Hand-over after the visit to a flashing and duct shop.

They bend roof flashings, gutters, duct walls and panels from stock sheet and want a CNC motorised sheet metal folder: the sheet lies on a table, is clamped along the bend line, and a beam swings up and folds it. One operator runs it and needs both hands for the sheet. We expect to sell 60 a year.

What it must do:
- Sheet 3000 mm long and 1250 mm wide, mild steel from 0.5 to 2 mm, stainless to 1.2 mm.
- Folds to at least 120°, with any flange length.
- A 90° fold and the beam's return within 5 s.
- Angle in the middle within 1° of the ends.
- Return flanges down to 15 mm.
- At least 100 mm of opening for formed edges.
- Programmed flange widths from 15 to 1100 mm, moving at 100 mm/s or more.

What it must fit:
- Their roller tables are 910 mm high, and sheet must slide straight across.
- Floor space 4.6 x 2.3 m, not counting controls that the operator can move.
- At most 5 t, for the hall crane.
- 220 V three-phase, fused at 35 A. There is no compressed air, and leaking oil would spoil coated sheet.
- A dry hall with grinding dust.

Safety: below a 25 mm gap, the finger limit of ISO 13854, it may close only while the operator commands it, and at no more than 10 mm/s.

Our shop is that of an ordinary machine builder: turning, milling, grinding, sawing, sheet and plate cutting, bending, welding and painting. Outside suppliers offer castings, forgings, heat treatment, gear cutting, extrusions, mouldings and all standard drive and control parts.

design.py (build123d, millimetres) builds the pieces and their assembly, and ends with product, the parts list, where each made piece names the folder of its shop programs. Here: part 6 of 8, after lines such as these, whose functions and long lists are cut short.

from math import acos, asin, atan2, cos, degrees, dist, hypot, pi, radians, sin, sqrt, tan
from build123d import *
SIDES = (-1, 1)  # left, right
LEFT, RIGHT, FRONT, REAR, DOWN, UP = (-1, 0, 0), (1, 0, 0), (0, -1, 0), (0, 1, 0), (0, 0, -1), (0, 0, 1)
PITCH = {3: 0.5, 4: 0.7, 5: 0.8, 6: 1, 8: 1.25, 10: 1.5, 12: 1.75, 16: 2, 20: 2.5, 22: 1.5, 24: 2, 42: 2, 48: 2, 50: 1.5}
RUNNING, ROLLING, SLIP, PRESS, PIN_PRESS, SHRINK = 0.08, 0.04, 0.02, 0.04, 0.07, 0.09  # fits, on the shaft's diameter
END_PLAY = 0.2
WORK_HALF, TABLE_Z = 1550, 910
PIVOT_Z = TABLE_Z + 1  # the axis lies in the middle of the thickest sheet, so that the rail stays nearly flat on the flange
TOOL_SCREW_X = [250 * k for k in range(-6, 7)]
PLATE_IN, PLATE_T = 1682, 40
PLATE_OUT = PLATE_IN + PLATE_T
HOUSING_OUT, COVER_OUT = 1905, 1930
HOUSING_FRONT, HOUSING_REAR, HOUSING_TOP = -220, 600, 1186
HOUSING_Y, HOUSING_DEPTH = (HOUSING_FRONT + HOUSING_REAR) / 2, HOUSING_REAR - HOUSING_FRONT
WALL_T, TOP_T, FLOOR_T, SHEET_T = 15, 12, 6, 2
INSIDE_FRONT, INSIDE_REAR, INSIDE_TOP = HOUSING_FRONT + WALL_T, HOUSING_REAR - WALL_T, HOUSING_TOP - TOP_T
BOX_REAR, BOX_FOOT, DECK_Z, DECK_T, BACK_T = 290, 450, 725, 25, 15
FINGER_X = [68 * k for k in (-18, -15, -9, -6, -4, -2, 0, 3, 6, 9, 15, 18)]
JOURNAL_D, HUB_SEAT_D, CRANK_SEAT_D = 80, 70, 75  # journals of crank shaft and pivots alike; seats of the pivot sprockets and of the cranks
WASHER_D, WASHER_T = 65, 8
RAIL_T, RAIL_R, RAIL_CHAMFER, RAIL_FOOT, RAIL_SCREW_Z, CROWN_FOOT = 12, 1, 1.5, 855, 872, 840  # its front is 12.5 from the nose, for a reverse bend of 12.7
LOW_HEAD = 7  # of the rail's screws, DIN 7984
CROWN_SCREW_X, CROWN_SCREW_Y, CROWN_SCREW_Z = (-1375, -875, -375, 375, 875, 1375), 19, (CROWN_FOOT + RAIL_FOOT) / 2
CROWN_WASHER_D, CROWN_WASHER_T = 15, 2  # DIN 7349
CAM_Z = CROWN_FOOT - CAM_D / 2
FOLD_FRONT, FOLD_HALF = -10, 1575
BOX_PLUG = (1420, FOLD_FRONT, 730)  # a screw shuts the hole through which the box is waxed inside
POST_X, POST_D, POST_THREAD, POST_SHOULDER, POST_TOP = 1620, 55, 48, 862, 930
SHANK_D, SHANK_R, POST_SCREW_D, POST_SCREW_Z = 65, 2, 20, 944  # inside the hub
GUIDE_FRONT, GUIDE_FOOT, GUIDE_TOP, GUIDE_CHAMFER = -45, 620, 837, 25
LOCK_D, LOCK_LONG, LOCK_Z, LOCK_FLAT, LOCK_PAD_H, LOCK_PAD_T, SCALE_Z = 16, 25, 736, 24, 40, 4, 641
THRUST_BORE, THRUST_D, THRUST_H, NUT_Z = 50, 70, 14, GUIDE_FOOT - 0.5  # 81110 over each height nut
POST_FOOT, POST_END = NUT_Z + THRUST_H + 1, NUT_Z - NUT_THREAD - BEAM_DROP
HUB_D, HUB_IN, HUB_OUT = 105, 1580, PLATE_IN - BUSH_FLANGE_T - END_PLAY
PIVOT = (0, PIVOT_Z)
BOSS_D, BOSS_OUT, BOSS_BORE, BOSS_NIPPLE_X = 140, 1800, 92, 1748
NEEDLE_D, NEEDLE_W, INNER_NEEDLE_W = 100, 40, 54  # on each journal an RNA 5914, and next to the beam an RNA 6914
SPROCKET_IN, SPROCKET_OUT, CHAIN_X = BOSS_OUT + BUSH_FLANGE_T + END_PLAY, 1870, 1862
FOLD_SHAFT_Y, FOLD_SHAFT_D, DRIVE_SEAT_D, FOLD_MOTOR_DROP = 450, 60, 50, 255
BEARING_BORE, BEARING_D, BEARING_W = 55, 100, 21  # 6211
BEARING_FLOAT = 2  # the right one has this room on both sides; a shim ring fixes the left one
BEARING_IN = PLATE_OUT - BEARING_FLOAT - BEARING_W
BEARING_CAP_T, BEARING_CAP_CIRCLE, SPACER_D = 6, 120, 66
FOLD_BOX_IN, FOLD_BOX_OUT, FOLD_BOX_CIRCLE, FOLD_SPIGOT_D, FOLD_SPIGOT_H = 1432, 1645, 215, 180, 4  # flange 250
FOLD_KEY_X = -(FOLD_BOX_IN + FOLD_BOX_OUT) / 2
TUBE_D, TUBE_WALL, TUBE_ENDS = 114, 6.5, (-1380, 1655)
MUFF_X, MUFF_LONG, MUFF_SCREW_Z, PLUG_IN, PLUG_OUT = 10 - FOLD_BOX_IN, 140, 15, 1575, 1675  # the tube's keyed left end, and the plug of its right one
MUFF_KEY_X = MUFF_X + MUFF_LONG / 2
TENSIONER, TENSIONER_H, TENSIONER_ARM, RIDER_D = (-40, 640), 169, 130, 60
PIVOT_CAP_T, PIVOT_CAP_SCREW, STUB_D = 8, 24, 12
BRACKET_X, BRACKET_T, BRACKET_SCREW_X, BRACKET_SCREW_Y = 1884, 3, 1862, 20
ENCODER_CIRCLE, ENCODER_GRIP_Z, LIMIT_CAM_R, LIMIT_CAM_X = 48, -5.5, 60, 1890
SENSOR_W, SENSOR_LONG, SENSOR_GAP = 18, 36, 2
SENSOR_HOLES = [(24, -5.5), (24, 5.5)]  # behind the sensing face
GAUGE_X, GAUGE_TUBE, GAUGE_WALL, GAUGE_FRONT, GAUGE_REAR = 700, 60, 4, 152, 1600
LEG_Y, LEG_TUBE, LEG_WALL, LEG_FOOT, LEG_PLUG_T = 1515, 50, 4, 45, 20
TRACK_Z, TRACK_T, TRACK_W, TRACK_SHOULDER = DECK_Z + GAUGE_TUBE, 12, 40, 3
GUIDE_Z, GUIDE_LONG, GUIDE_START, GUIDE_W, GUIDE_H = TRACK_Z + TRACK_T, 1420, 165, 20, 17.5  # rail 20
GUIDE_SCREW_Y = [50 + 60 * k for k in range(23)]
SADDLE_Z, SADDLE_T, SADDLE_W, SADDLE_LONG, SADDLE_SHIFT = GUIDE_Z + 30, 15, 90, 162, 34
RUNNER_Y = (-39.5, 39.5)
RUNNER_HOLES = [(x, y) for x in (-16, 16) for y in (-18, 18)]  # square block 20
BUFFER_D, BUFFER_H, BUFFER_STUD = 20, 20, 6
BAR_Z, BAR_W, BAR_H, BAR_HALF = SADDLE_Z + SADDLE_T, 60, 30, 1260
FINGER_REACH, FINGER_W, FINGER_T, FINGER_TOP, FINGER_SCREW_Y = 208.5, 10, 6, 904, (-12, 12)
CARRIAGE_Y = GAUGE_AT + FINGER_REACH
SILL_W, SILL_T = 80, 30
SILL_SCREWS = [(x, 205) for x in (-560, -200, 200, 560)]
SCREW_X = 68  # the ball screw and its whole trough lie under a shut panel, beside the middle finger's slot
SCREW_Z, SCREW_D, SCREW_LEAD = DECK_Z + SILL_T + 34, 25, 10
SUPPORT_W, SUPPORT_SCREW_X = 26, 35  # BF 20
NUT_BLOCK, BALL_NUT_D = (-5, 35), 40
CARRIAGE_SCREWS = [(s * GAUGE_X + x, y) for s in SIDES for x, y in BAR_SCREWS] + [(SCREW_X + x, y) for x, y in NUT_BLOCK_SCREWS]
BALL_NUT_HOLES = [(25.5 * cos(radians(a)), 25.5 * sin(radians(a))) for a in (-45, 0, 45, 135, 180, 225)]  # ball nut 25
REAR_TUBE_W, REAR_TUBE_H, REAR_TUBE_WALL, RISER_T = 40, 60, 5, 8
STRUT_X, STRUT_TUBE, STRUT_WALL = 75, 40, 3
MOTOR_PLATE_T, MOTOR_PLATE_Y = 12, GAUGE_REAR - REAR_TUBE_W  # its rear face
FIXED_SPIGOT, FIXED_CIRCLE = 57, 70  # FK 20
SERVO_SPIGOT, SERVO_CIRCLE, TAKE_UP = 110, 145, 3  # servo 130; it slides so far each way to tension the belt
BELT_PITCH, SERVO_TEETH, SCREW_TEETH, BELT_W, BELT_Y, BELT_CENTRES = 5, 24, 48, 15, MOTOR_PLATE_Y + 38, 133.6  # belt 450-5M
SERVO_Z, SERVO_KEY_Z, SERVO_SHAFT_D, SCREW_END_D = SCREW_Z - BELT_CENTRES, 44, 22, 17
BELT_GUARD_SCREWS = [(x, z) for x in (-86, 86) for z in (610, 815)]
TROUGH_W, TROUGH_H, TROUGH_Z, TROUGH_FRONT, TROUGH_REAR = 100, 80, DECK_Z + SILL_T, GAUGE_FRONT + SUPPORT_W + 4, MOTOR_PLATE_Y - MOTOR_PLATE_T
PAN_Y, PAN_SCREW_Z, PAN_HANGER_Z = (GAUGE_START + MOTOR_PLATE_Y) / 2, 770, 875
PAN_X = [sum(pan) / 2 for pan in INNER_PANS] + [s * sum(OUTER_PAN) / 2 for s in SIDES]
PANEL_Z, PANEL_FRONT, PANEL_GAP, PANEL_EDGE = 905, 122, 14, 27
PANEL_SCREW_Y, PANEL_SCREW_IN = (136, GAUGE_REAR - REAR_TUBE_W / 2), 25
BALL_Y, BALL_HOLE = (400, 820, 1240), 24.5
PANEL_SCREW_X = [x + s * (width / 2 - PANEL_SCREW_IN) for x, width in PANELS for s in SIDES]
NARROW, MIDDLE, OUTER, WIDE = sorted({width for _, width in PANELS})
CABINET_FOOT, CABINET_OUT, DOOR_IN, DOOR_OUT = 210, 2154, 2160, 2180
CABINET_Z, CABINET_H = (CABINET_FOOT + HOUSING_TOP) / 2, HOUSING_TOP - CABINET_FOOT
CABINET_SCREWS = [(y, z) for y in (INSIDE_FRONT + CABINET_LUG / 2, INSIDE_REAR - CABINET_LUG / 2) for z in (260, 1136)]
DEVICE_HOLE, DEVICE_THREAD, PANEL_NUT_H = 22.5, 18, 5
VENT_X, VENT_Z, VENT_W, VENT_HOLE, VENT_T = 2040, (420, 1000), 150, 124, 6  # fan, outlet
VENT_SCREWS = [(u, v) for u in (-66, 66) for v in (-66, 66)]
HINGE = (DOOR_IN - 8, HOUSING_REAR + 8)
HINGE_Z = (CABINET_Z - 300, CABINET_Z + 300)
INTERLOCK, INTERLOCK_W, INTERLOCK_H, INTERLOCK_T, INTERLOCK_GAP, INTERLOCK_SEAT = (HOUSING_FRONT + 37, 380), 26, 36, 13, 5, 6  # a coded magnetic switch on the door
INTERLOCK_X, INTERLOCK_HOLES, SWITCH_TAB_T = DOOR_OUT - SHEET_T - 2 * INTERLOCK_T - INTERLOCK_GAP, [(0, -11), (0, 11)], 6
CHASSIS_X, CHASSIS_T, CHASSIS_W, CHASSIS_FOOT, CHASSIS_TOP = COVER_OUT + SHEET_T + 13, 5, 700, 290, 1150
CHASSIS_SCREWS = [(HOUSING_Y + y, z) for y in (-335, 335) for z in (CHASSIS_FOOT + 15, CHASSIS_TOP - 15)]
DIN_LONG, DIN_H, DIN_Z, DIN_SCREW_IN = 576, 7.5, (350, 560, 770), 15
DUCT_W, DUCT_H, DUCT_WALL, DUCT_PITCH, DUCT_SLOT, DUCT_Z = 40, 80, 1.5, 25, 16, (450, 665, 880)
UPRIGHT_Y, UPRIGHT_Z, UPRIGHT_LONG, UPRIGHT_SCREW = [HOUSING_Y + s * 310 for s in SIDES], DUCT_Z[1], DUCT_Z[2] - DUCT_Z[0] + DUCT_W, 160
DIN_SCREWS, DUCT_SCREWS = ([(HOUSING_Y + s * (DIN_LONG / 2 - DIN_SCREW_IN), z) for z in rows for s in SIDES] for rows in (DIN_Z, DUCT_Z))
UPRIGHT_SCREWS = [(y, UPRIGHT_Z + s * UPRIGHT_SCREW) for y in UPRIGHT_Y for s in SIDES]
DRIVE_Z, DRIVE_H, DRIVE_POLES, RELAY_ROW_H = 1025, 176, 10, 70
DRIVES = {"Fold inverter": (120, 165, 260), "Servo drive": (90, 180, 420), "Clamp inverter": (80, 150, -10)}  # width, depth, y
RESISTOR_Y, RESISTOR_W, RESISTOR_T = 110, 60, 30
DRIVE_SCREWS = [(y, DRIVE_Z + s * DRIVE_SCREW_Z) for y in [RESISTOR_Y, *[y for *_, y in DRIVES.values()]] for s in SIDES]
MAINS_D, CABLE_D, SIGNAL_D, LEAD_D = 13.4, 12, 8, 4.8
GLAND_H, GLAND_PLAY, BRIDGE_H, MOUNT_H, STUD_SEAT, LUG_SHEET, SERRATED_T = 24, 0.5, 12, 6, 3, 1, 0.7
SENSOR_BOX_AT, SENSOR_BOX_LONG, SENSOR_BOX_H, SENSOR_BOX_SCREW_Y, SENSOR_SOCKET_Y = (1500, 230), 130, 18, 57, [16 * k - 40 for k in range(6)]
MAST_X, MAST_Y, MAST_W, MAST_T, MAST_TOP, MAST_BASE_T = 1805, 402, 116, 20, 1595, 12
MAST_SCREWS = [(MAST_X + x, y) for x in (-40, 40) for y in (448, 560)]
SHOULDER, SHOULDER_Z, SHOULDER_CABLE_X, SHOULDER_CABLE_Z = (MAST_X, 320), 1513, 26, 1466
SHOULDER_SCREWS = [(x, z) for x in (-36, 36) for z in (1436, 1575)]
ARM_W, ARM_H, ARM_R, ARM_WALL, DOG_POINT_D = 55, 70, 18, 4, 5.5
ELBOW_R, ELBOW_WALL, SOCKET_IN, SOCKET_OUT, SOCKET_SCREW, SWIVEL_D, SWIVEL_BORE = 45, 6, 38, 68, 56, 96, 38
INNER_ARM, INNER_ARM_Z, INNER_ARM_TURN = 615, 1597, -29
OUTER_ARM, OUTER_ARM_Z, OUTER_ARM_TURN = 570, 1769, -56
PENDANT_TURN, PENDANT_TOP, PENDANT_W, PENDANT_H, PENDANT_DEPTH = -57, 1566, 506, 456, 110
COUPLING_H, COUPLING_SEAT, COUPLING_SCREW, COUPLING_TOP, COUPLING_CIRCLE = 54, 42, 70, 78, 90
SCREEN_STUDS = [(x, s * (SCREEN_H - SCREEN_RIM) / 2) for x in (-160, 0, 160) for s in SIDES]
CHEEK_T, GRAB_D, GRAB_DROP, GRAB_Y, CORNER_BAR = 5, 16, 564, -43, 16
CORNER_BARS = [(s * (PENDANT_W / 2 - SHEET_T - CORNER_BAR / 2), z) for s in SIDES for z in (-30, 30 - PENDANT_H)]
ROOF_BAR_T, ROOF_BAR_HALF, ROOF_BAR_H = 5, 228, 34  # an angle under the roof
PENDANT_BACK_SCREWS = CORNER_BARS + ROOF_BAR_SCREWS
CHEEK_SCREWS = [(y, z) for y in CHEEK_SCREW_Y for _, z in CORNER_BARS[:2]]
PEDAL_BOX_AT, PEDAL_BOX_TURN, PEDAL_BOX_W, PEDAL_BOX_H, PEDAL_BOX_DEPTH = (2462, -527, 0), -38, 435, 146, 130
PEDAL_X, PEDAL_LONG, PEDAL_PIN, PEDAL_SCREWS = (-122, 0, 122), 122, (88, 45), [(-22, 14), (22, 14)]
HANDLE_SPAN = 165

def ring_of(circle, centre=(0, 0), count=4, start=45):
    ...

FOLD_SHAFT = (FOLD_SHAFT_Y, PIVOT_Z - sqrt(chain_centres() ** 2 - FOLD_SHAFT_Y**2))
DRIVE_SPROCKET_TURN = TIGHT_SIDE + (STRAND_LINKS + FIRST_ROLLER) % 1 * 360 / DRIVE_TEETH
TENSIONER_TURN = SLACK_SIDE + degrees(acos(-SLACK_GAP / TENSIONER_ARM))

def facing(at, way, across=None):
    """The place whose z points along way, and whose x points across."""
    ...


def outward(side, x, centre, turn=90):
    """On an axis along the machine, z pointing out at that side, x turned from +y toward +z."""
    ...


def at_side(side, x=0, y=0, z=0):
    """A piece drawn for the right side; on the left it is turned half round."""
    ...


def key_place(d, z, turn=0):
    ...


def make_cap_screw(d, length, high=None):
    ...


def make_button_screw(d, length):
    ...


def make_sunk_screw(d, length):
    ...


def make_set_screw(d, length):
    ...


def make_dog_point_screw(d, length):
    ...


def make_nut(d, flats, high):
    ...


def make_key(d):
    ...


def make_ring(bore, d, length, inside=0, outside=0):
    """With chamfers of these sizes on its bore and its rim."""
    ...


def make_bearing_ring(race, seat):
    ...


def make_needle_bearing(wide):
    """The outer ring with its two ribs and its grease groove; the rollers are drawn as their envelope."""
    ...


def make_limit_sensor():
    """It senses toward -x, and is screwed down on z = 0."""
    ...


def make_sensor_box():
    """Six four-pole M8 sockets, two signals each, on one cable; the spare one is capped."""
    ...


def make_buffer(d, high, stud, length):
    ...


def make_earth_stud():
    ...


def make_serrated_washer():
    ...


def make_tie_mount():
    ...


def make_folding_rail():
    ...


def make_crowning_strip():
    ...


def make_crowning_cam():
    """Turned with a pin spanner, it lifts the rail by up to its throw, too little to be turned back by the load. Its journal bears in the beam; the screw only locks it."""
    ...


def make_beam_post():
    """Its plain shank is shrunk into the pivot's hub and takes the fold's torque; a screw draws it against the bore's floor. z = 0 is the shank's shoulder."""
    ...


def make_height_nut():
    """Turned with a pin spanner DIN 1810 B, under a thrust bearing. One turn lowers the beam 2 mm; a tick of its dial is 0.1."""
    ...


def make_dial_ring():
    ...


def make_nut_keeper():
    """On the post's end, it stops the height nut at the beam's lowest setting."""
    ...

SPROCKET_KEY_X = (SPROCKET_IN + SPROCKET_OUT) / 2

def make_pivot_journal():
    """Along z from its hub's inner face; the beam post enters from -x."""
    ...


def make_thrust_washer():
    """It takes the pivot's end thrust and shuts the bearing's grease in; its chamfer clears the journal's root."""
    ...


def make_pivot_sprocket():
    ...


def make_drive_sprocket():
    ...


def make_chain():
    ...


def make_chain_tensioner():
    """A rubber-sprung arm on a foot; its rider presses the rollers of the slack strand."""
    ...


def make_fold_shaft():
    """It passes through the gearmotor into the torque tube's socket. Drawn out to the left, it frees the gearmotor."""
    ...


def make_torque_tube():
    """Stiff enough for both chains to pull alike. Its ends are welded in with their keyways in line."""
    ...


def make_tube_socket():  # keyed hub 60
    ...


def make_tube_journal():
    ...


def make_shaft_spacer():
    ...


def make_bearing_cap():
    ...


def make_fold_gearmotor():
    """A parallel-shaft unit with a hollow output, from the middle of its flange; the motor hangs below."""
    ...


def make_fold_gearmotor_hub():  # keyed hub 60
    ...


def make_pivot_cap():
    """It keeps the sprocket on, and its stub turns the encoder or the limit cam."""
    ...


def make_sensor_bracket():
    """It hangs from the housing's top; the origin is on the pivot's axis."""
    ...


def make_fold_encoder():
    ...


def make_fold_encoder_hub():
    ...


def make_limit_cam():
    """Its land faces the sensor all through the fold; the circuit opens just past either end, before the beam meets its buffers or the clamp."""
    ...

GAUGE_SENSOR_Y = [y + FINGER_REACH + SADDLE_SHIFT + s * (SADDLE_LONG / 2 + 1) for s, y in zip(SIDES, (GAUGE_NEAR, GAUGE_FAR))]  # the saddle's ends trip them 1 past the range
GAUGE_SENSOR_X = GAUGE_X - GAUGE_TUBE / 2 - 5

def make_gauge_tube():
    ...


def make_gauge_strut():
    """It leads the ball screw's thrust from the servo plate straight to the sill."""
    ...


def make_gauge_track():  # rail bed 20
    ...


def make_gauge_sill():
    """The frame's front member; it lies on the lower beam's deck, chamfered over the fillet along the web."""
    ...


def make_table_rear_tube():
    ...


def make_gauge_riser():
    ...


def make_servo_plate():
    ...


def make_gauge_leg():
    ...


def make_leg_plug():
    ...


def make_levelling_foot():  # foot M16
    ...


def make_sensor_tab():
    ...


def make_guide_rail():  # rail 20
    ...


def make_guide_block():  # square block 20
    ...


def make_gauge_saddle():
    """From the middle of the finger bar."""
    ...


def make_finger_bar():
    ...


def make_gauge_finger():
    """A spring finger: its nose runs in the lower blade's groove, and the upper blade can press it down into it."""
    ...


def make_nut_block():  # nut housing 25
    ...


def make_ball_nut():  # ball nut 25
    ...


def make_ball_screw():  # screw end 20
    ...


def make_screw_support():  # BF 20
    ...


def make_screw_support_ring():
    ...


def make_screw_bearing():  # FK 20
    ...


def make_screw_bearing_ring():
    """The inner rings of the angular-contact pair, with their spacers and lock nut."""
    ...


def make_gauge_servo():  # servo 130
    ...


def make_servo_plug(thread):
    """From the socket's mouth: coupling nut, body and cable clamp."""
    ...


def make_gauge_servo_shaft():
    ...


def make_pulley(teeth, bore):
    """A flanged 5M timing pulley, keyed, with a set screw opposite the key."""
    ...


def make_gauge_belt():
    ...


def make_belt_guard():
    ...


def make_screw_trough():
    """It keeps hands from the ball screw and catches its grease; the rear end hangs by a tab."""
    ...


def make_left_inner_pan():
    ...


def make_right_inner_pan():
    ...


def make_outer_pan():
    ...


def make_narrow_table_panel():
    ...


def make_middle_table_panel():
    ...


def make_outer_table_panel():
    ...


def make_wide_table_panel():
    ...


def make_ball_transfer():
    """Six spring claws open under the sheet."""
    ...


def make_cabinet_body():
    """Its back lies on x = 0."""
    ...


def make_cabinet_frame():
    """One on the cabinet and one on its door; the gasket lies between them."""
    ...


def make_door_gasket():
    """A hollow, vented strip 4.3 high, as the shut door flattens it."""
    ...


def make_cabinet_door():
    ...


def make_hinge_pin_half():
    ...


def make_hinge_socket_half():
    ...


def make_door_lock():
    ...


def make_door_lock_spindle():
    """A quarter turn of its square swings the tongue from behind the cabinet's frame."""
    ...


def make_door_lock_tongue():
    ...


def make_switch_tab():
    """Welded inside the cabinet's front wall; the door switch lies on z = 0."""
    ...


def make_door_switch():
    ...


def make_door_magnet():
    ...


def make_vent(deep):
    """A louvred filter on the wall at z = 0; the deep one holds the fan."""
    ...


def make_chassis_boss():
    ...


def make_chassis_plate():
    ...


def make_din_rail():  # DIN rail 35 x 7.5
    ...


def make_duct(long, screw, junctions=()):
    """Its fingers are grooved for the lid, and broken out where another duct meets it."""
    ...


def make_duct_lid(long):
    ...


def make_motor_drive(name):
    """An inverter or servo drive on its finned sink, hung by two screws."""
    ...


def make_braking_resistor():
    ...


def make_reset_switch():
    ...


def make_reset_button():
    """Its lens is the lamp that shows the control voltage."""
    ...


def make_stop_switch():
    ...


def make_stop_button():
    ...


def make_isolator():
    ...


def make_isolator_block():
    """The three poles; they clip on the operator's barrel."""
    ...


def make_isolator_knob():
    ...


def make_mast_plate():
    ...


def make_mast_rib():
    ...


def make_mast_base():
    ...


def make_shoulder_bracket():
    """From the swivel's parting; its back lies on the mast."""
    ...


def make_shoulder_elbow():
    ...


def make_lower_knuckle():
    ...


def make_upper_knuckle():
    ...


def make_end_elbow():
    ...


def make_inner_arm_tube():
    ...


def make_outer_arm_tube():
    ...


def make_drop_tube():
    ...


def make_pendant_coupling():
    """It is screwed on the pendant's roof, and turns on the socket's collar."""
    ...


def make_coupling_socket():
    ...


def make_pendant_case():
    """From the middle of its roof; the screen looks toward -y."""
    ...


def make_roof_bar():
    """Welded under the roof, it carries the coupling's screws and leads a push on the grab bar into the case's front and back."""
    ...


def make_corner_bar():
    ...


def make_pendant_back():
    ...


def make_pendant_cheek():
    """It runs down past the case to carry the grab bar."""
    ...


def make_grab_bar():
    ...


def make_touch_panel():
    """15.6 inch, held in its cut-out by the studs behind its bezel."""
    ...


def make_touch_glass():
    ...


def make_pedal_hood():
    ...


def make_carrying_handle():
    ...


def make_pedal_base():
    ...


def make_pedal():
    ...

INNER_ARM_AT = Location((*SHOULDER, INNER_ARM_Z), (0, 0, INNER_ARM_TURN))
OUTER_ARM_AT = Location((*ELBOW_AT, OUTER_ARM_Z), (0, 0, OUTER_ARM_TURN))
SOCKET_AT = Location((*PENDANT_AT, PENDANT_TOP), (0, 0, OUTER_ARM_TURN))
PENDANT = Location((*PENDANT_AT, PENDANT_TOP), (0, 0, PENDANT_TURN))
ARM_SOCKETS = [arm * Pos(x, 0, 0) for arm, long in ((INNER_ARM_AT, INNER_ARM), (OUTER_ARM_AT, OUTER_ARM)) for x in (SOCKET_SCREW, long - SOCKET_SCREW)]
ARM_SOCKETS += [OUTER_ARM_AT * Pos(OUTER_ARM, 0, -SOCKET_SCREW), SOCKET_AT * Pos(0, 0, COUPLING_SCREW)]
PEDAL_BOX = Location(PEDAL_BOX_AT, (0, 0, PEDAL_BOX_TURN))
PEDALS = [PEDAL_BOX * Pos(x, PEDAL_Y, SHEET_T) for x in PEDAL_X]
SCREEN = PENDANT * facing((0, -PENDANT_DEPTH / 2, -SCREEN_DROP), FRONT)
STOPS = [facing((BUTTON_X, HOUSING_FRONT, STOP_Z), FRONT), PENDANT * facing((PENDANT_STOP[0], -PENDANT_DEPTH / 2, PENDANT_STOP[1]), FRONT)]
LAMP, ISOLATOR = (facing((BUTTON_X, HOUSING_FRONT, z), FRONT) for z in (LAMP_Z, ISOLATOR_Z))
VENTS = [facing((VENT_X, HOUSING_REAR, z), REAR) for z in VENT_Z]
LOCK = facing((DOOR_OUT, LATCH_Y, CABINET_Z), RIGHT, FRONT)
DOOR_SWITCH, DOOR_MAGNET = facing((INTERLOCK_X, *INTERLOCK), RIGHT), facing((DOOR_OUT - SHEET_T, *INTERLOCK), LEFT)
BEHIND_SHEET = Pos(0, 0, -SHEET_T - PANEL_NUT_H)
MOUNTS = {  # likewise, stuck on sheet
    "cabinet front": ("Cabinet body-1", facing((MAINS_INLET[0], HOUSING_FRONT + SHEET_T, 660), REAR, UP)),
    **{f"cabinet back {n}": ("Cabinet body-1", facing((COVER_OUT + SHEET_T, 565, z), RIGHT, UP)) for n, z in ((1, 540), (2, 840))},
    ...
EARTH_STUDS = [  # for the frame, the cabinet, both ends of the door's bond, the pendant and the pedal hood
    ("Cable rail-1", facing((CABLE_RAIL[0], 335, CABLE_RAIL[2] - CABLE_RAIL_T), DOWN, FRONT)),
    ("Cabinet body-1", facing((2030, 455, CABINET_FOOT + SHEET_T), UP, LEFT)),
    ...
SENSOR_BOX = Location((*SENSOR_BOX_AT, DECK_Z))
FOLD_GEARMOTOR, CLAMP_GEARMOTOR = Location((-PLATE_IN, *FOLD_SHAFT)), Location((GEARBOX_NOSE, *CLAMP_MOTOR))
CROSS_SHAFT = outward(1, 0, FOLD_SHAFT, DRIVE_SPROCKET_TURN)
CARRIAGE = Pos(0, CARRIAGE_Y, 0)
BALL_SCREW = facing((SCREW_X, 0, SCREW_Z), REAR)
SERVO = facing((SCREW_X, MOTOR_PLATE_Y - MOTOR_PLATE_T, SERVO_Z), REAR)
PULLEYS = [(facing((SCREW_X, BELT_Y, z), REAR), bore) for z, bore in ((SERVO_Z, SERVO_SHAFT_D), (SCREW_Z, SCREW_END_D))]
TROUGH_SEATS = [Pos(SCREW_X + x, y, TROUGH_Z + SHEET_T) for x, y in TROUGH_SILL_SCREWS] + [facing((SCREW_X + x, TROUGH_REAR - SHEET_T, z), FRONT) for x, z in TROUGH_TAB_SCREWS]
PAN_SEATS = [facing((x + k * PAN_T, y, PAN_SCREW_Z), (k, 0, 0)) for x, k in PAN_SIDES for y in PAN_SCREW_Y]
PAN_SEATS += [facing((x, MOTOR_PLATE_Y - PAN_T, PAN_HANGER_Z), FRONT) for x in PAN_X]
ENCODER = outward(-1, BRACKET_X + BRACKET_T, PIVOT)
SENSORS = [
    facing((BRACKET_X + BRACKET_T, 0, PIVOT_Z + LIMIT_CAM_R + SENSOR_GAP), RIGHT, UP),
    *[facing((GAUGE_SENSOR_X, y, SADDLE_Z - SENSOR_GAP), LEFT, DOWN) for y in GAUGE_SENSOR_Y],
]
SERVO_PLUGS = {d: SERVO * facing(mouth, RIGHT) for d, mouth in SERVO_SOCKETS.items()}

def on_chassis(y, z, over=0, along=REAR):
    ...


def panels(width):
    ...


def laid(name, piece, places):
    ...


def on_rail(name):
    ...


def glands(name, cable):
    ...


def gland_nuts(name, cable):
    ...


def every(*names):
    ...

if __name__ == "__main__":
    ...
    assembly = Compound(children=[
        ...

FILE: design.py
        *laid("Index screw", make_button_screw(4, 8), [facing((s * POST_X, GUIDE_FRONT - 1, SCALE_Z), FRONT) for s in SIDES]),  # Index screw
        facing(BOX_PLUG, FRONT) * make_button_screw(6, 12),  # Box plug screw-1
        Location((0, 0, TABLE_Z)) * make_folding_rail(),  # Folding rail-1
        *laid("Rail screw", make_cap_screw(12, 20, LOW_HEAD), [facing((x, LOW_HEAD - RAIL_T, RAIL_SCREW_Z), FRONT) for x in TOOL_SCREW_X]),  # Rail screw
        Location((0, 0, CROWN_FOOT)) * make_crowning_strip(),  # Crowning strip-1
        *laid("Strip washer", make_ring(5.3, CROWN_WASHER_D, CROWN_WASHER_T), [facing((x, CROWN_SCREW_Y, CROWN_SCREW_Z), FRONT) for x in CROWN_SCREW_X]),  # Strip washer
        *laid("Strip screw", make_cap_screw(5, 25), [facing((x, CROWN_SCREW_Y, CROWN_SCREW_Z), REAR) for x in CROWN_SCREW_X]),  # Strip screw
        *laid("Crowning cam", make_crowning_cam(), [facing((x, 0, CAM_Z), FRONT) for x in TOOL_SCREW_X]),  # Crowning cam
        *laid("Cam screw", make_sunk_screw(8, 45), [facing((x, FOLD_FRONT, CAM_Z), FRONT) for x in TOOL_SCREW_X]),  # Cam screw
        *laid("Beam post", make_beam_post(), [Pos(s * POST_X, 0, GUIDE_TOP) for s in SIDES]),  # Beam post
        *laid("Post screw", make_cap_screw(POST_SCREW_D, 45), [Pos(s * POST_X, 0, POST_SCREW_Z) for s in SIDES]),  # Post screw
        *laid("Height bearing", make_ring(THRUST_BORE, THRUST_D, THRUST_H, 0.6, 0.6), [Pos(s * POST_X, 0, NUT_Z) for s in SIDES]),  # Height bearing
        *laid("Height nut", make_height_nut(), [Pos(s * POST_X, 0, NUT_Z) for s in SIDES]),  # Height nut
        *laid("Dial ring", make_dial_ring(), [Pos(s * POST_X, 0, NUT_Z - END_PLAY) for s in SIDES]),  # Dial ring
        *laid("Nut keeper", make_nut_keeper(), [facing((s * POST_X, 0, POST_END), DOWN) for s in SIDES]),  # Nut keeper
        *laid("Keeper screw", make_sunk_screw(10, 25), [facing((s * POST_X, 0, POST_END - WASHER_T), DOWN) for s in SIDES]),  # Keeper screw
        # Fold drive
        *laid("Pivot journal", make_pivot_journal(), [outward(s, HUB_IN, PIVOT) for s in SIDES]),  # Pivot journal
        *laid("Inner pivot bearing", make_needle_bearing(INNER_NEEDLE_W), [outward(s, PLATE_IN, PIVOT) for s in SIDES]),  # Inner pivot bearing
        *laid("Pivot bearing", make_needle_bearing(NEEDLE_W), [outward(s, BOSS_OUT - NEEDLE_W, PIVOT) for s in SIDES]),  # Pivot bearing
        *laid("Thrust washer", make_thrust_washer(), [facing((s * x, *PIVOT), (s * k, 0, 0)) for s in SIDES for k, x in zip(SIDES, (PLATE_IN, BOSS_OUT))]),  # Thrust washer
        *laid("Pivot key", make_key(HUB_SEAT_D), [outward(s, 0, PIVOT) * key_place(HUB_SEAT_D, SPROCKET_KEY_X, turn) for s in SIDES for turn in (0, 180)]),  # Pivot key
        *laid("Pivot sprocket", make_pivot_sprocket(), [outward(s, SPROCKET_IN, PIVOT) for s in SIDES]),  # Pivot sprocket
        *laid("Pivot cap", make_pivot_cap(), [outward(s, SPROCKET_OUT, PIVOT) for s in SIDES]),  # Pivot cap
        *laid("Pivot cap screw", make_sunk_screw(8, 25), [outward(s, SPROCKET_OUT + PIVOT_CAP_T, (k * PIVOT_CAP_SCREW, PIVOT_Z)) for s in SIDES for k in SIDES]),  # Pivot cap screw
        CROSS_SHAFT * make_fold_shaft(),  # Fold shaft-1
        CROSS_SHAFT * Pos(0, 0, TUBE_ENDS[0]) * make_torque_tube(),  # Torque tube-1
        CROSS_SHAFT * Pos(0, 0, MUFF_X) * make_tube_socket(),  # Tube socket-1
        CROSS_SHAFT * make_tube_journal(),  # Tube journal-1
        CROSS_SHAFT * facing(((SLIP - FOLD_SHAFT_D) / 2 - 16, 0, MUFF_X + MUFF_SCREW_Z), LEFT) * make_set_screw(10, 16),  # Socket screw-1
        *laid("Bearing outer ring", make_bearing_ring(69.5, BEARING_D), [outward(s, BEARING_IN, FOLD_SHAFT) for s in SIDES]),  # Bearing outer ring
        *laid("Bearing inner ring", make_bearing_ring(69.4, BEARING_BORE), [outward(s, BEARING_IN, FOLD_SHAFT) for s in SIDES]),  # Bearing inner ring
        outward(-1, BEARING_IN + BEARING_W, FOLD_SHAFT) * make_ring(80, BEARING_D - 0.2, BEARING_FLOAT),  # Bearing shim-1
        *laid("Shaft spacer", make_shaft_spacer(), [outward(s, BEARING_IN + BEARING_W, FOLD_SHAFT) for s in SIDES]),  # Shaft spacer
        *laid("Bearing cap", make_bearing_cap(), [outward(s, PLATE_OUT, FOLD_SHAFT) for s in SIDES]),  # Bearing cap
        *laid("Bearing cap screw", make_sunk_screw(6, 16), [outward(s, PLATE_OUT + BEARING_CAP_T, p) for s in SIDES for p in ring_of(BEARING_CAP_CIRCLE, FOLD_SHAFT)]),  # Bearing cap screw
        *laid("Sprocket key", make_key(DRIVE_SEAT_D), [CROSS_SHAFT * key_place(DRIVE_SEAT_D, s * SPROCKET_KEY_X) for s in SIDES]),  # Sprocket key
        *laid("Drive sprocket", make_drive_sprocket(), [outward(s, SPROCKET_IN, FOLD_SHAFT, DRIVE_SPROCKET_TURN) for s in SIDES]),  # Drive sprocket
        *laid("Chain", make_chain(), [facing((s * CHAIN_X, *PIVOT), RIGHT) for s in SIDES]),  # Chain
        *laid("Chain tensioner", make_chain_tensioner(), [outward(s, PLATE_OUT, TENSIONER, TENSIONER_TURN) for s in SIDES]),  # Chain tensioner
        *laid("Tensioner screw", make_cap_screw(12, 190), [outward(s, PLATE_OUT + TENSIONER_H, TENSIONER) for s in SIDES]),  # Tensioner screw
        FOLD_GEARMOTOR * make_fold_gearmotor(),  # Fold gearmotor-1
        CROSS_SHAFT * Pos(0, 0, -FOLD_BOX_OUT) * make_fold_gearmotor_hub(),  # Fold gearmotor hub-1
        *laid("Fold gearmotor key", make_key(FOLD_SHAFT_D), [CROSS_SHAFT * key_place(FOLD_SHAFT_D, x) for x in (FOLD_KEY_X, MUFF_KEY_X)]),  # Fold gearmotor key
        *laid("Fold gearmotor screw", make_cap_screw(16, 45), [outward(-1, PLATE_OUT - 17, p) for p in ring_of(FOLD_BOX_CIRCLE, FOLD_SHAFT)]),  # Fold gearmotor screw
        *laid("Sensor bracket", make_sensor_bracket(), [at_side(s, BRACKET_X, *PIVOT) for s in SIDES]),  # Sensor bracket
        *laid("Bracket screw", make_cap_screw(6, 12), [facing((s * BRACKET_SCREW_X, k * BRACKET_SCREW_Y, INSIDE_TOP - BRACKET_T), DOWN) for s in SIDES for k in SIDES]),  # Bracket screw
        ENCODER * make_fold_encoder(),  # Fold encoder-1
        ENCODER * make_fold_encoder_hub(),  # Fold encoder hub-1
        ENCODER * facing(((SLIP - STUB_D) / 2 - 4, 0, ENCODER_GRIP_Z), LEFT) * make_set_screw(3, 4),  # Encoder hub screw-1
        *laid("Encoder screw", make_cap_screw(3, 8), [facing((-BRACKET_X, *p), RIGHT) for p in ring_of(ENCODER_CIRCLE, PIVOT, 3, 90)]),  # Encoder screw
        outward(1, LIMIT_CAM_X, PIVOT) * make_limit_cam(),  # Limit cam-1
        outward(1, LIMIT_CAM_X, PIVOT) * facing((0, (SLIP - STUB_D) / 2 - 10, 6), FRONT) * make_set_screw(5, 10),  # Limit cam screw-1
        *laid("Limit sensor", make_limit_sensor(), SENSORS),  # Limit sensor
        *laid("Sensor screw", make_cap_screw(3, 25), [place * Pos(*p, SENSOR_W) for place in SENSORS for p in SENSOR_HOLES]),  # Sensor screw
        SENSOR_BOX * make_sensor_box(),  # Sensor box-1
        *laid("Sensor box screw", make_cap_screw(4, 25), [SENSOR_BOX * Pos(0, s * SENSOR_BOX_SCREW_Y, SENSOR_BOX_H) for s in SIDES]),  # Sensor box screw
        # Back gauge and table
        *laid("Gauge tube", make_gauge_tube(), [Pos(s * GAUGE_X, 0, DECK_Z + GAUGE_TUBE / 2) for s in SIDES]),  # Gauge tube
        *laid("Gauge track", make_gauge_track(), [Pos(s * GAUGE_X, GUIDE_START, TRACK_Z) for s in SIDES]),  # Gauge track
        Location((0, 0, DECK_Z)) * make_gauge_sill(),  # Gauge sill-1
        *laid("Gauge strut", make_gauge_strut(), [Pos(SCREW_X + s * STRUT_X, 0, DECK_Z + SILL_T + STRUT_TUBE / 2) for s in SIDES]),  # Gauge strut
        *laid("Sill screw", make_cap_screw(12, 50), [Pos(*p, DECK_Z + SILL_T) for p in SILL_SCREWS]),  # Sill screw
        *laid("Gauge riser", make_gauge_riser(), [Pos(s * GAUGE_X, GAUGE_REAR, 0) for s in SIDES]),  # Gauge riser
        Location((0, GAUGE_REAR - REAR_TUBE_W / 2, PANEL_Z - REAR_TUBE_H / 2)) * make_table_rear_tube(),  # Table rear tube-1
        Location((SCREW_X, MOTOR_PLATE_Y, 0)) * make_servo_plate(),  # Servo plate-1
        *laid("Gauge leg", make_gauge_leg(), [Pos(s * GAUGE_X, LEG_Y, 0) for s in SIDES]),  # Gauge leg
        *laid("Leg plug", make_leg_plug(), [Pos(s * GAUGE_X, LEG_Y, LEG_FOOT) for s in SIDES]),  # Leg plug
        *laid("Levelling foot", make_levelling_foot(), [Pos(s * GAUGE_X, LEG_Y, 0) for s in SIDES]),  # Levelling foot
        *laid("Levelling nut", make_nut(16, 24, 8), [Pos(s * GAUGE_X, LEG_Y, LEG_FOOT - 8) for s in SIDES]),  # Levelling nut
        *laid("Sensor tab", make_sensor_tab(), [Pos(GAUGE_SENSOR_X, y, 0) for y in GAUGE_SENSOR_Y]),  # Sensor tab
        *laid("Guide rail", make_guide_rail(), [Pos(s * GAUGE_X, GUIDE_START, GUIDE_Z) for s in SIDES]),  # Guide rail
        *laid("Guide rail screw", make_cap_screw(5, 20), [Pos(s * GAUGE_X, GUIDE_START + y, GUIDE_Z + 9) for s in SIDES for y in GUIDE_SCREW_Y]),  # Guide rail screw
        *laid("Guide block", make_guide_block(), [CARRIAGE * Location((s * GAUGE_X, SADDLE_SHIFT + y, GUIDE_Z), (0, 0, turn)) for s in SIDES for y, turn in zip(RUNNER_Y, (180, 0))]),  # Guide block
        *laid("Gauge saddle", make_gauge_saddle(), [CARRIAGE * Pos(s * GAUGE_X, 0, SADDLE_Z) for s in SIDES]),  # Gauge saddle
        *laid("Saddle screw", make_cap_screw(5, 16), [CARRIAGE * Pos(s * GAUGE_X + x, SADDLE_SHIFT + at + y, BAR_Z - 6) for s in SIDES for at in RUNNER_Y for x, y in RUNNER_HOLES]),  # Saddle screw
        *laid("Gauge buffer", make_buffer(BUFFER_D, BUFFER_H, BUFFER_STUD, 12), [CARRIAGE * facing((s * GAUGE_X, SADDLE_SHIFT + k * SADDLE_LONG / 2, SADDLE_Z + SADDLE_T / 2), (0, k, 0)) for k in SIDES for s in SIDES]),  # Gauge buffer
        Location((0, CARRIAGE_Y, BAR_Z)) * make_finger_bar(),  # Finger bar-1
        *laid("Finger bar screw", make_cap_screw(8, 35), [CARRIAGE * Pos(*p, BAR_Z + BAR_H - 9) for p in CARRIAGE_SCREWS]),  # Finger bar screw
        *laid("Gauge finger", make_gauge_finger(), [CARRIAGE * Pos(x, 0, 0) for x in FINGER_X]),  # Gauge finger
        *laid("Finger screw", make_cap_screw(5, 45), [CARRIAGE * Pos(x, y, FINGER_TOP) for x in FINGER_X for y in FINGER_SCREW_Y]),  # Finger screw
        Location((SCREW_X, CARRIAGE_Y, SCREW_Z)) * make_nut_block(),  # Nut block-1
        BALL_SCREW * Pos(0, 0, CARRIAGE_Y + NUT_BLOCK[1]) * make_ball_nut(),  # Ball nut-1
        *laid("Ball nut screw", make_cap_screw(6, 25), [BALL_SCREW * Pos(*p, CARRIAGE_Y + NUT_BLOCK[1] + 12) for p in BALL_NUT_HOLES]),  # Ball nut screw
        BALL_SCREW * make_ball_screw(),  # Ball screw-1
        Location((SCREW_X, GAUGE_FRONT, SCREW_Z)) * make_screw_support(),  # Screw support-1
        BALL_SCREW * Pos(0, 0, GAUGE_FRONT) * make_screw_support_ring(),  # Screw support ring-1
        *laid("Support screw", make_cap_screw(8, 65), [Pos(SCREW_X + s * SUPPORT_SCREW_X, GAUGE_FRONT + SUPPORT_W / 2, SCREW_Z + 16) for s in SIDES]),  # Support screw
        BALL_SCREW * Pos(0, 0, MOTOR_PLATE_Y) * make_screw_bearing(),  # Screw bearing-1
        BALL_SCREW * Pos(0, 0, MOTOR_PLATE_Y) * make_screw_bearing_ring(),  # Screw bearing ring-1
        *laid("Screw bearing screw", make_cap_screw(6, 25), [BALL_SCREW * Pos(*p, MOTOR_PLATE_Y + 15) for p in ring_of(FIXED_CIRCLE)]),  # Screw bearing screw
        SERVO * make_gauge_servo(),  # Gauge servo-1
        SERVO * make_gauge_servo_shaft(),  # Gauge servo shaft-1
        SERVO_PLUGS[23] * make_servo_plug(23),  # Servo power plug-1
        SERVO_PLUGS[17] * make_servo_plug(17),  # Servo encoder plug-1
        *laid("Servo screw", make_cap_screw(8, 40), [SERVO * facing((*p, -14), DOWN) for p in ring_of(SERVO_CIRCLE)]),  # Servo screw
        *laid("Servo washer", make_ring(8.4, 16, 1.6), [SERVO * Pos(*p, MOTOR_PLATE_T) for p in ring_of(SERVO_CIRCLE)]),  # Servo washer
        *laid("Servo nut", make_nut(8, 13, 6.8), [SERVO * Pos(*p, MOTOR_PLATE_T + 1.6) for p in ring_of(SERVO_CIRCLE)]),  # Servo nut
        SERVO * key_place(SERVO_SHAFT_D, SERVO_KEY_Z) * make_key(SERVO_SHAFT_D),  # Servo key-1
        facing((SCREW_X, BELT_Y, SERVO_Z), REAR) * make_pulley(SERVO_TEETH, SERVO_SHAFT_D),  # Servo pulley-1
        BALL_SCREW * key_place(SCREW_END_D, BELT_Y) * make_key(SCREW_END_D),  # Ball screw key-1
        facing((SCREW_X, BELT_Y, SCREW_Z), REAR) * make_pulley(SCREW_TEETH, SCREW_END_D),  # Screw pulley-1
        *laid("Pulley screw", make_set_screw(4, 5), [place * facing(((SLIP - bore) / 2 - 5, 0, 0), LEFT) for place, bore in PULLEYS]),  # Pulley screw
        Location((SCREW_X, BELT_Y, SCREW_Z)) * make_gauge_belt(),  # Gauge belt-1
        Location((SCREW_X, MOTOR_PLATE_Y, 0)) * make_belt_guard(),  # Belt guard-1
        *laid("Belt guard screw", make_button_screw(5, 10), [facing((SCREW_X + x, MOTOR_PLATE_Y + SHEET_T, z), REAR) for x, z in BELT_GUARD_SCREWS]),  # Belt guard screw
        Location((SCREW_X, 0, TROUGH_Z)) * make_screw_trough(),  # Screw trough-1
        *laid("Trough screw", make_button_screw(5, 10), TROUGH_SEATS),  # Trough screw

        Location((PAN_X[0], PAN_Y, DECK_Z)) * make_left_inner_pan(),  # Left inner pan-1
        Location((PAN_X[1], PAN_Y, DECK_Z)) * make_right_inner_pan(),  # Right inner pan-1
        *laid("Outer pan", make_outer_pan(), [at_side(s, PAN_X[-1], PAN_Y, DECK_Z) for s in SIDES]),  # Outer pan
        *laid("Pan screw", make_button_screw(4, 8), PAN_SEATS),  # Pan screw
        *laid("Narrow table panel", make_narrow_table_panel(), panels(NARROW)),  # Narrow table panel
        *laid("Middle table panel", make_middle_table_panel(), panels(MIDDLE)),  # Middle table panel
        *laid("Outer table panel", make_outer_table_panel(), panels(OUTER)),  # Outer table panel
        *laid("Wide table panel", make_wide_table_panel(), panels(WIDE)),  # Wide table panel
        *laid("Table screw", make_button_screw(5, 10), [Pos(x, y, PANEL_Z + SHEET_T) for x in PANEL_SCREW_X for y in PANEL_SCREW_Y]),  # Table screw
        *laid("Ball transfer", make_ball_transfer(), [place * Pos(0, y, SHEET_T) for width in (NARROW, MIDDLE, OUTER, WIDE) for place in panels(width) for y in BALL_Y]),  # Ball transfer
        # Electrical cabinet
        Location((COVER_OUT, 0, 0)) * make_cabinet_body(),  # Cabinet body-1
        *laid("Cabinet screw", make_cap_screw(10, 25), [outward(1, COVER_OUT + SHEET_T, p) for p in CABINET_SCREWS]),  # Cabinet screw
        *laid("Cabinet frame", make_cabinet_frame(), [Pos(x, HOUSING_Y, CABINET_Z) for x in (CABINET_OUT, DOOR_IN)]),  # Cabinet frame
        Location((CABINET_OUT + SHEET_T, HOUSING_Y, CABINET_Z)) * make_door_gasket(),  # Door gasket-1
        Location((DOOR_OUT, HOUSING_Y, CABINET_Z)) * make_cabinet_door(),  # Cabinet door-1
        *laid("Hinge pin half", make_hinge_pin_half(), [Pos(*HINGE, z) for z in HINGE_Z]),  # Hinge pin half
        *laid("Hinge socket half", make_hinge_socket_half(), [Pos(*HINGE, z) for z in HINGE_Z]),  # Hinge socket half
        LOCK * make_door_lock(),  # Door lock-1
        LOCK * make_door_lock_spindle(),  # Door lock spindle-1
        LOCK * make_door_lock_tongue(),  # Door lock tongue-1
        DOOR_SWITCH * make_switch_tab(),  # Switch tab-1
        DOOR_SWITCH * make_door_switch(),  # Door switch-1
        *laid("Door switch screw", make_cap_screw(4, 12), [DOOR_SWITCH * Pos(*p, INTERLOCK_SEAT) for p in INTERLOCK_HOLES]),  # Door switch screw
        DOOR_MAGNET * make_door_magnet(),  # Door magnet-1
        *laid("Door magnet screw", make_button_screw(4, 8), [DOOR_MAGNET * facing((*p, -SHEET_T), DOWN) for p in INTERLOCK_HOLES]),  # Door magnet screw
        LAMP * make_reset_switch(),  # Reset switch-1
        LAMP * make_reset_button(),  # Reset button-1
        *laid("Stop switch", make_stop_switch(), STOPS),  # Stop switch
        *laid("Stop button", make_stop_button(), STOPS),  # Stop button
        ISOLATOR * make_isolator(),  # Isolator-1
        ISOLATOR * make_isolator_knob(),  # Isolator knob-1
        ISOLATOR * make_isolator_block(),  # Isolator block-1
        *laid("Device nut", make_nut(22, 27, PANEL_NUT_H), [place * BEHIND_SHEET for place in (LAMP, ISOLATOR, *STOPS, LOCK)]),  # Device nut
        VENTS[0] * make_vent(58),  # Filter fan-1
        VENTS[1] * make_vent(18),  # Outlet filter-1
        *laid("Vent screw", make_button_screw(4, 12), [place * Pos(*p, VENT_T) for place in VENTS for p in VENT_SCREWS]),  # Vent screw
        *laid("Vent nut", make_nut(4, 7, 3.2), [place * facing((*p, -SHEET_T), DOWN) for place in VENTS for p in VENT_SCREWS]),  # Vent nut
        *glands("Gland", CABLE_D),  # Gland
        *glands("Signal gland", SIGNAL_D),  # Signal gland
        *glands("Lead gland", LEAD_D),  # Lead gland
        *glands("Mains gland", MAINS_D),  # Mains gland
        *gland_nuts("Gland nut", CABLE_D),  # Gland nut
        *gland_nuts("Mains gland nut", MAINS_D),  # Mains gland nut
        *laid("Earth stud", make_earth_stud(), [place for _, place in EARTH_STUDS]),  # Earth stud
        *laid("Earth washer", make_serrated_washer(), [place * Pos(0, 0, STUD_SEAT + LUG_SHEET) for _, place in EARTH_STUDS]),  # Earth washer
        *laid("Earth nut", make_nut(6, 10, 5.2), [place * Pos(0, 0, STUD_SEAT + LUG_SHEET + SERRATED_T) for _, place in EARTH_STUDS]),  # Earth nut
        *laid("Tie mount", make_tie_mount(), [place for _, place in MOUNTS.values()]),  # Tie mount
        *laid("Chassis boss", make_chassis_boss(), [outward(1, COVER_OUT + SHEET_T, p) for p in CHASSIS_SCREWS]),  # Chassis boss
        Location((CHASSIS_X, 0, 0)) * make_chassis_plate(),  # Chassis plate-1
        *laid("Chassis screw", make_cap_screw(8, 16), [on_chassis(*p) for p in CHASSIS_SCREWS]),  # Chassis screw
        *laid("DIN rail", make_din_rail(), [on_chassis(HOUSING_Y, z) for z in DIN_Z]),  # DIN rail
        *laid("Wiring duct", make_duct(DIN_LONG, DIN_LONG / 2 - DIN_SCREW_IN), [on_chassis(HOUSING_Y, z) for z in DUCT_Z]),  # Wiring duct
        *laid("Duct lid", make_duct_lid(DIN_LONG), [on_chassis(HOUSING_Y, z, DUCT_H) for z in DUCT_Z]),  # Duct lid
        *laid("Upright duct", make_duct(UPRIGHT_LONG, UPRIGHT_SCREW, [z - UPRIGHT_Z for z in DUCT_Z]), [on_chassis(y, UPRIGHT_Z, 0, way) for y, way in zip(UPRIGHT_Y, (DOWN, UP))]),  # Upright duct
        *laid("Upright lid", make_duct_lid(UPRIGHT_LONG), [on_chassis(y, UPRIGHT_Z, DUCT_H, UP) for y in UPRIGHT_Y]),  # Upright lid
        *laid("Switchgear screw", make_button_screw(5, 8), [on_chassis(*p, over) for screws, over in ((DIN_SCREWS, 1), (DRIVE_SCREWS, 3)) for p in screws]),  # Switchgear screw
        *laid("Duct screw", make_button_screw(5, 8), [on_chassis(*p, DUCT_WALL) for p in DUCT_SCREWS + UPRIGHT_SCREWS]),  # Duct screw
        on_chassis(DRIVES["Fold inverter"][2], DRIVE_Z) * make_motor_drive("Fold inverter"),  # Fold inverter-1
        on_chassis(DRIVES["Servo drive"][2], DRIVE_Z) * make_motor_drive("Servo drive"),  # Servo drive-1
        on_chassis(DRIVES["Clamp inverter"][2], DRIVE_Z) * make_motor_drive("Clamp inverter"),  # Clamp inverter-1
        on_chassis(RESISTOR_Y, DRIVE_Z) * make_braking_resistor(),  # Braking resistor-1
        *on_rail("Earth terminals"),  # Earth terminals
        *on_rail("Main breaker"),  # Main breaker
        *on_rail("Control breaker"),  # Control breaker
        *on_rail("Line contactor"),  # Line contactor
        *on_rail("Drive breaker"),  # Drive breaker
        *on_rail("Clamp motor breaker"),  # Clamp motor breaker
        *on_rail("Safety controller"),  # Safety controller
        *on_rail("Controller"),  # Controller
        *on_rail("Supply breaker"),  # Supply breaker
        *on_rail("Power supply"),  # Power supply
        *on_rail("Brake relay"),  # Brake relay
        *on_rail("Control terminals"),  # Control terminals
        *on_rail("Power terminals"),  # Power terminals
        # Pendant and its arm
        Location((MAST_X, 0, HOUSING_TOP)) * make_mast_base(),  # Mast base-1
        Location((MAST_X, MAST_Y, 0)) * make_mast_plate(),  # Mast plate-1
        Location((MAST_X, MAST_Y + MAST_T, 0)) * make_mast_rib(),  # Mast rib-1
        *laid("Mast screw", make_cap_screw(10, 25), [Pos(*p, HOUSING_TOP + MAST_BASE_T) for p in MAST_SCREWS]),  # Mast screw
        Location((*SHOULDER, SHOULDER_Z)) * make_shoulder_bracket(),  # Shoulder bracket-1
        *laid("Shoulder screw", make_cap_screw(8, 30), [facing((MAST_X + x, MAST_Y + MAST_T, z), REAR) for x, z in SHOULDER_SCREWS]),  # Shoulder screw
        INNER_ARM_AT * make_shoulder_elbow(),  # Shoulder elbow-1
        INNER_ARM_AT * facing((SOCKET_IN, 0, 0), RIGHT, UP) * make_inner_arm_tube(),  # Inner arm tube-1
        INNER_ARM_AT * Location((INNER_ARM, 0, 0), (0, 0, 180)) * make_lower_knuckle(),  # Lower knuckle-1
        OUTER_ARM_AT * make_upper_knuckle(),  # Upper knuckle-1
        OUTER_ARM_AT * facing((SOCKET_IN, 0, 0), RIGHT, UP) * make_outer_arm_tube(),  # Outer arm tube-1
        OUTER_ARM_AT * Location((OUTER_ARM, 0, 0), (0, 0, 180)) * make_end_elbow(),  # End elbow-1
        SOCKET_AT * facing((0, 0, COUPLING_SEAT), UP, LEFT) * make_drop_tube(),  # Drop tube-1
        SOCKET_AT * make_coupling_socket(),  # Coupling socket-1
        *laid("Arm screw", make_dog_point_screw(8, ELBOW_WALL + ARM_WALL), [place * facing((0, ARM_W / 2 + ELBOW_WALL, 0), REAR) for place in ARM_SOCKETS]),  # Arm screw
        PENDANT * make_pendant_coupling(),  # Pendant coupling-1
        *laid("Coupling screw", make_cap_screw(6, 20), [PENDANT * facing((*p, -SHEET_T - ROOF_BAR_T), DOWN) for p in ring_of(COUPLING_CIRCLE)]),  # Coupling screw
        PENDANT * make_pendant_case(),  # Pendant case-1
        PENDANT * make_roof_bar(),  # Roof bar-1
        *laid("Corner bar", make_corner_bar(), [PENDANT * Pos(x, 0, z) for x, z in CORNER_BARS]),  # Corner bar
        PENDANT * Pos(0, PENDANT_DEPTH / 2 - SHEET_T, 0) * make_pendant_back(),  # Pendant back-1
        *laid("Pendant back screw", make_button_screw(5, 10), [PENDANT * facing((x, PENDANT_DEPTH / 2, z), REAR) for x, z in PENDANT_BACK_SCREWS]),  # Pendant back screw
        *laid("Pendant cheek", make_pendant_cheek(), [PENDANT * Pos(s * (PENDANT_W + CHEEK_T) / 2, 0, 0) for s in SIDES]),  # Pendant cheek
        PENDANT * facing((0, GRAB_Y, -GRAB_DROP), RIGHT) * make_grab_bar(),  # Grab bar-1
        *laid("Cheek screw", make_button_screw(5, 16), [PENDANT * outward(s, PENDANT_W / 2 + CHEEK_T, p) for s in SIDES for p in [*CHEEK_SCREWS, (GRAB_Y, -GRAB_DROP)]]),  # Cheek screw
        SCREEN * make_touch_panel(),  # Touch panel-1
        SCREEN * make_touch_glass(),  # Touch glass-1
        *laid("Touch panel nut", make_nut(4, 7, 3.2), [SCREEN * facing((*p, -SHEET_T), DOWN) for p in SCREEN_STUDS]),  # Touch panel nut
        # Foot switch
        PEDAL_BOX * make_pedal_hood(),  # Pedal hood-1
        PEDAL_BOX * Pos(0, PEDAL_BOX_DEPTH / 2, PEDAL_BOX_H) * make_carrying_handle(),  # Carrying handle-1
        *laid("Handle screw", make_cap_screw(6, 12), [PEDAL_BOX * facing((s * HANDLE_SPAN / 2, PEDAL_BOX_DEPTH / 2, PEDAL_BOX_H - SHEET_T), DOWN) for s in SIDES]),  # Handle screw
        *laid("Pedal base", make_pedal_base(), PEDALS),  # Pedal base
        *laid("Pedal", make_pedal(), PEDALS),  # Pedal
        *laid("Pedal screw", make_button_screw(5, 10), [place * facing((x, PEDAL_LONG + SHEET_T, z), REAR) for place in PEDALS for x, z in PEDAL_SCREWS]),  # Pedal screw
    ])

    GREY, RED, CHARCOAL, ARM_GREY, MOTOR_GREEN = "#5d6061 paint", "#4c1820 paint", "#37373b paint", "#5c5d62 paint", "#1d2627 paint"
    BLACK, BRIGHT, ZINC, ANODISED = "blackened steel", "steel", "zinc steel", "aluminium"

    def made(material, finish, *names, **more):
        return {name: {"folder": name.lower().replace(" ", "_"), "material": material, "finish": finish, **more} for name in names}

    def standard(size, *names, finish=BLACK):
        return {name: {"bought": size, "finish": finish} for name in names}

    def bought(what, material, finish, grams, *names, **more):
        return {name: {"bought": what, "material": material, "finish": finish, "grams": grams, **more} for name in names}

    def threads(d, starts, way, length, male=False, pitch=None):
        return [{"male": male, "d": d, "pitch": pitch or PITCH[d], "from": p, "to": Vector(p) + Vector(way) * length} for p in starts]

    def way_of(place, way=UP):
        return tuple((place * Pos(*way)).position - place.position)

    def put(copies, way=None, travel=60):
        copies = [copies] if isinstance(copies, str) else copies
        return {"put": copies, "from": way, "travel": travel} if way else {"put": copies}

    def led(copy, *path):
        return {"put": [copy], "path": path}

    def group(name, *steps):
        return {"group": name, "steps": steps}

    def joined(how, firsts, seconds):
        """Copy by copy; where there are fewer seconds, each takes its share of the firsts."""
        return [[first, seconds[k * len(seconds) // len(firsts)], how] for k, first in enumerate(firsts)]

    def welded(onto, *names):
        return [join for name in names for join in joined("weld", every(name), every(onto) if isinstance(onto, str) else onto)]

    def joint(name, kind, on, at, axis, moves=None, **more):
        return {"name": name, "type": kind, "on": on, "moves": moves or name, "at": at, "axis": axis, **more}

    CLAMP_UNIT = "brake motor 1.1 kW 220 V 3-phase on a foot-mounted helical gearbox 115:1 with centring spigot, 12.2 rpm, 810 N m"
    FOLD_UNIT = "brake motor 3 kW 220 V 3-phase on a parallel-shaft gearbox 58:1, hollow shaft 60, flange 250, 25 rpm, 1080 N m"
    SERVO_UNIT = "AC servo motor 130, 1.5 kW 220 V, 1500 rpm, 9.5 N m, with encoder"
    SCREW_UNIT, GUIDE_UNIT = "ball screw 25x10 C7 with flange nut, ends machined", "linear guide 20 x 1420 with two square blocks"
    SUPPORT_UNIT, FIXED_UNIT = "support bearing unit BF20", "fixed bearing unit FK20"
    ENCODER_UNIT, PANEL_UNIT = "hollow-shaft encoder 58 with built-in coupling, bore 12, 3600 pulses, 24 V", "touch panel 15.6 inch, 24 V 20 W, with studs M4"
    HINGE_UNIT, LOCK_UNIT = "weld-on hinge 14 x 80", "quarter-turn cabinet lock"
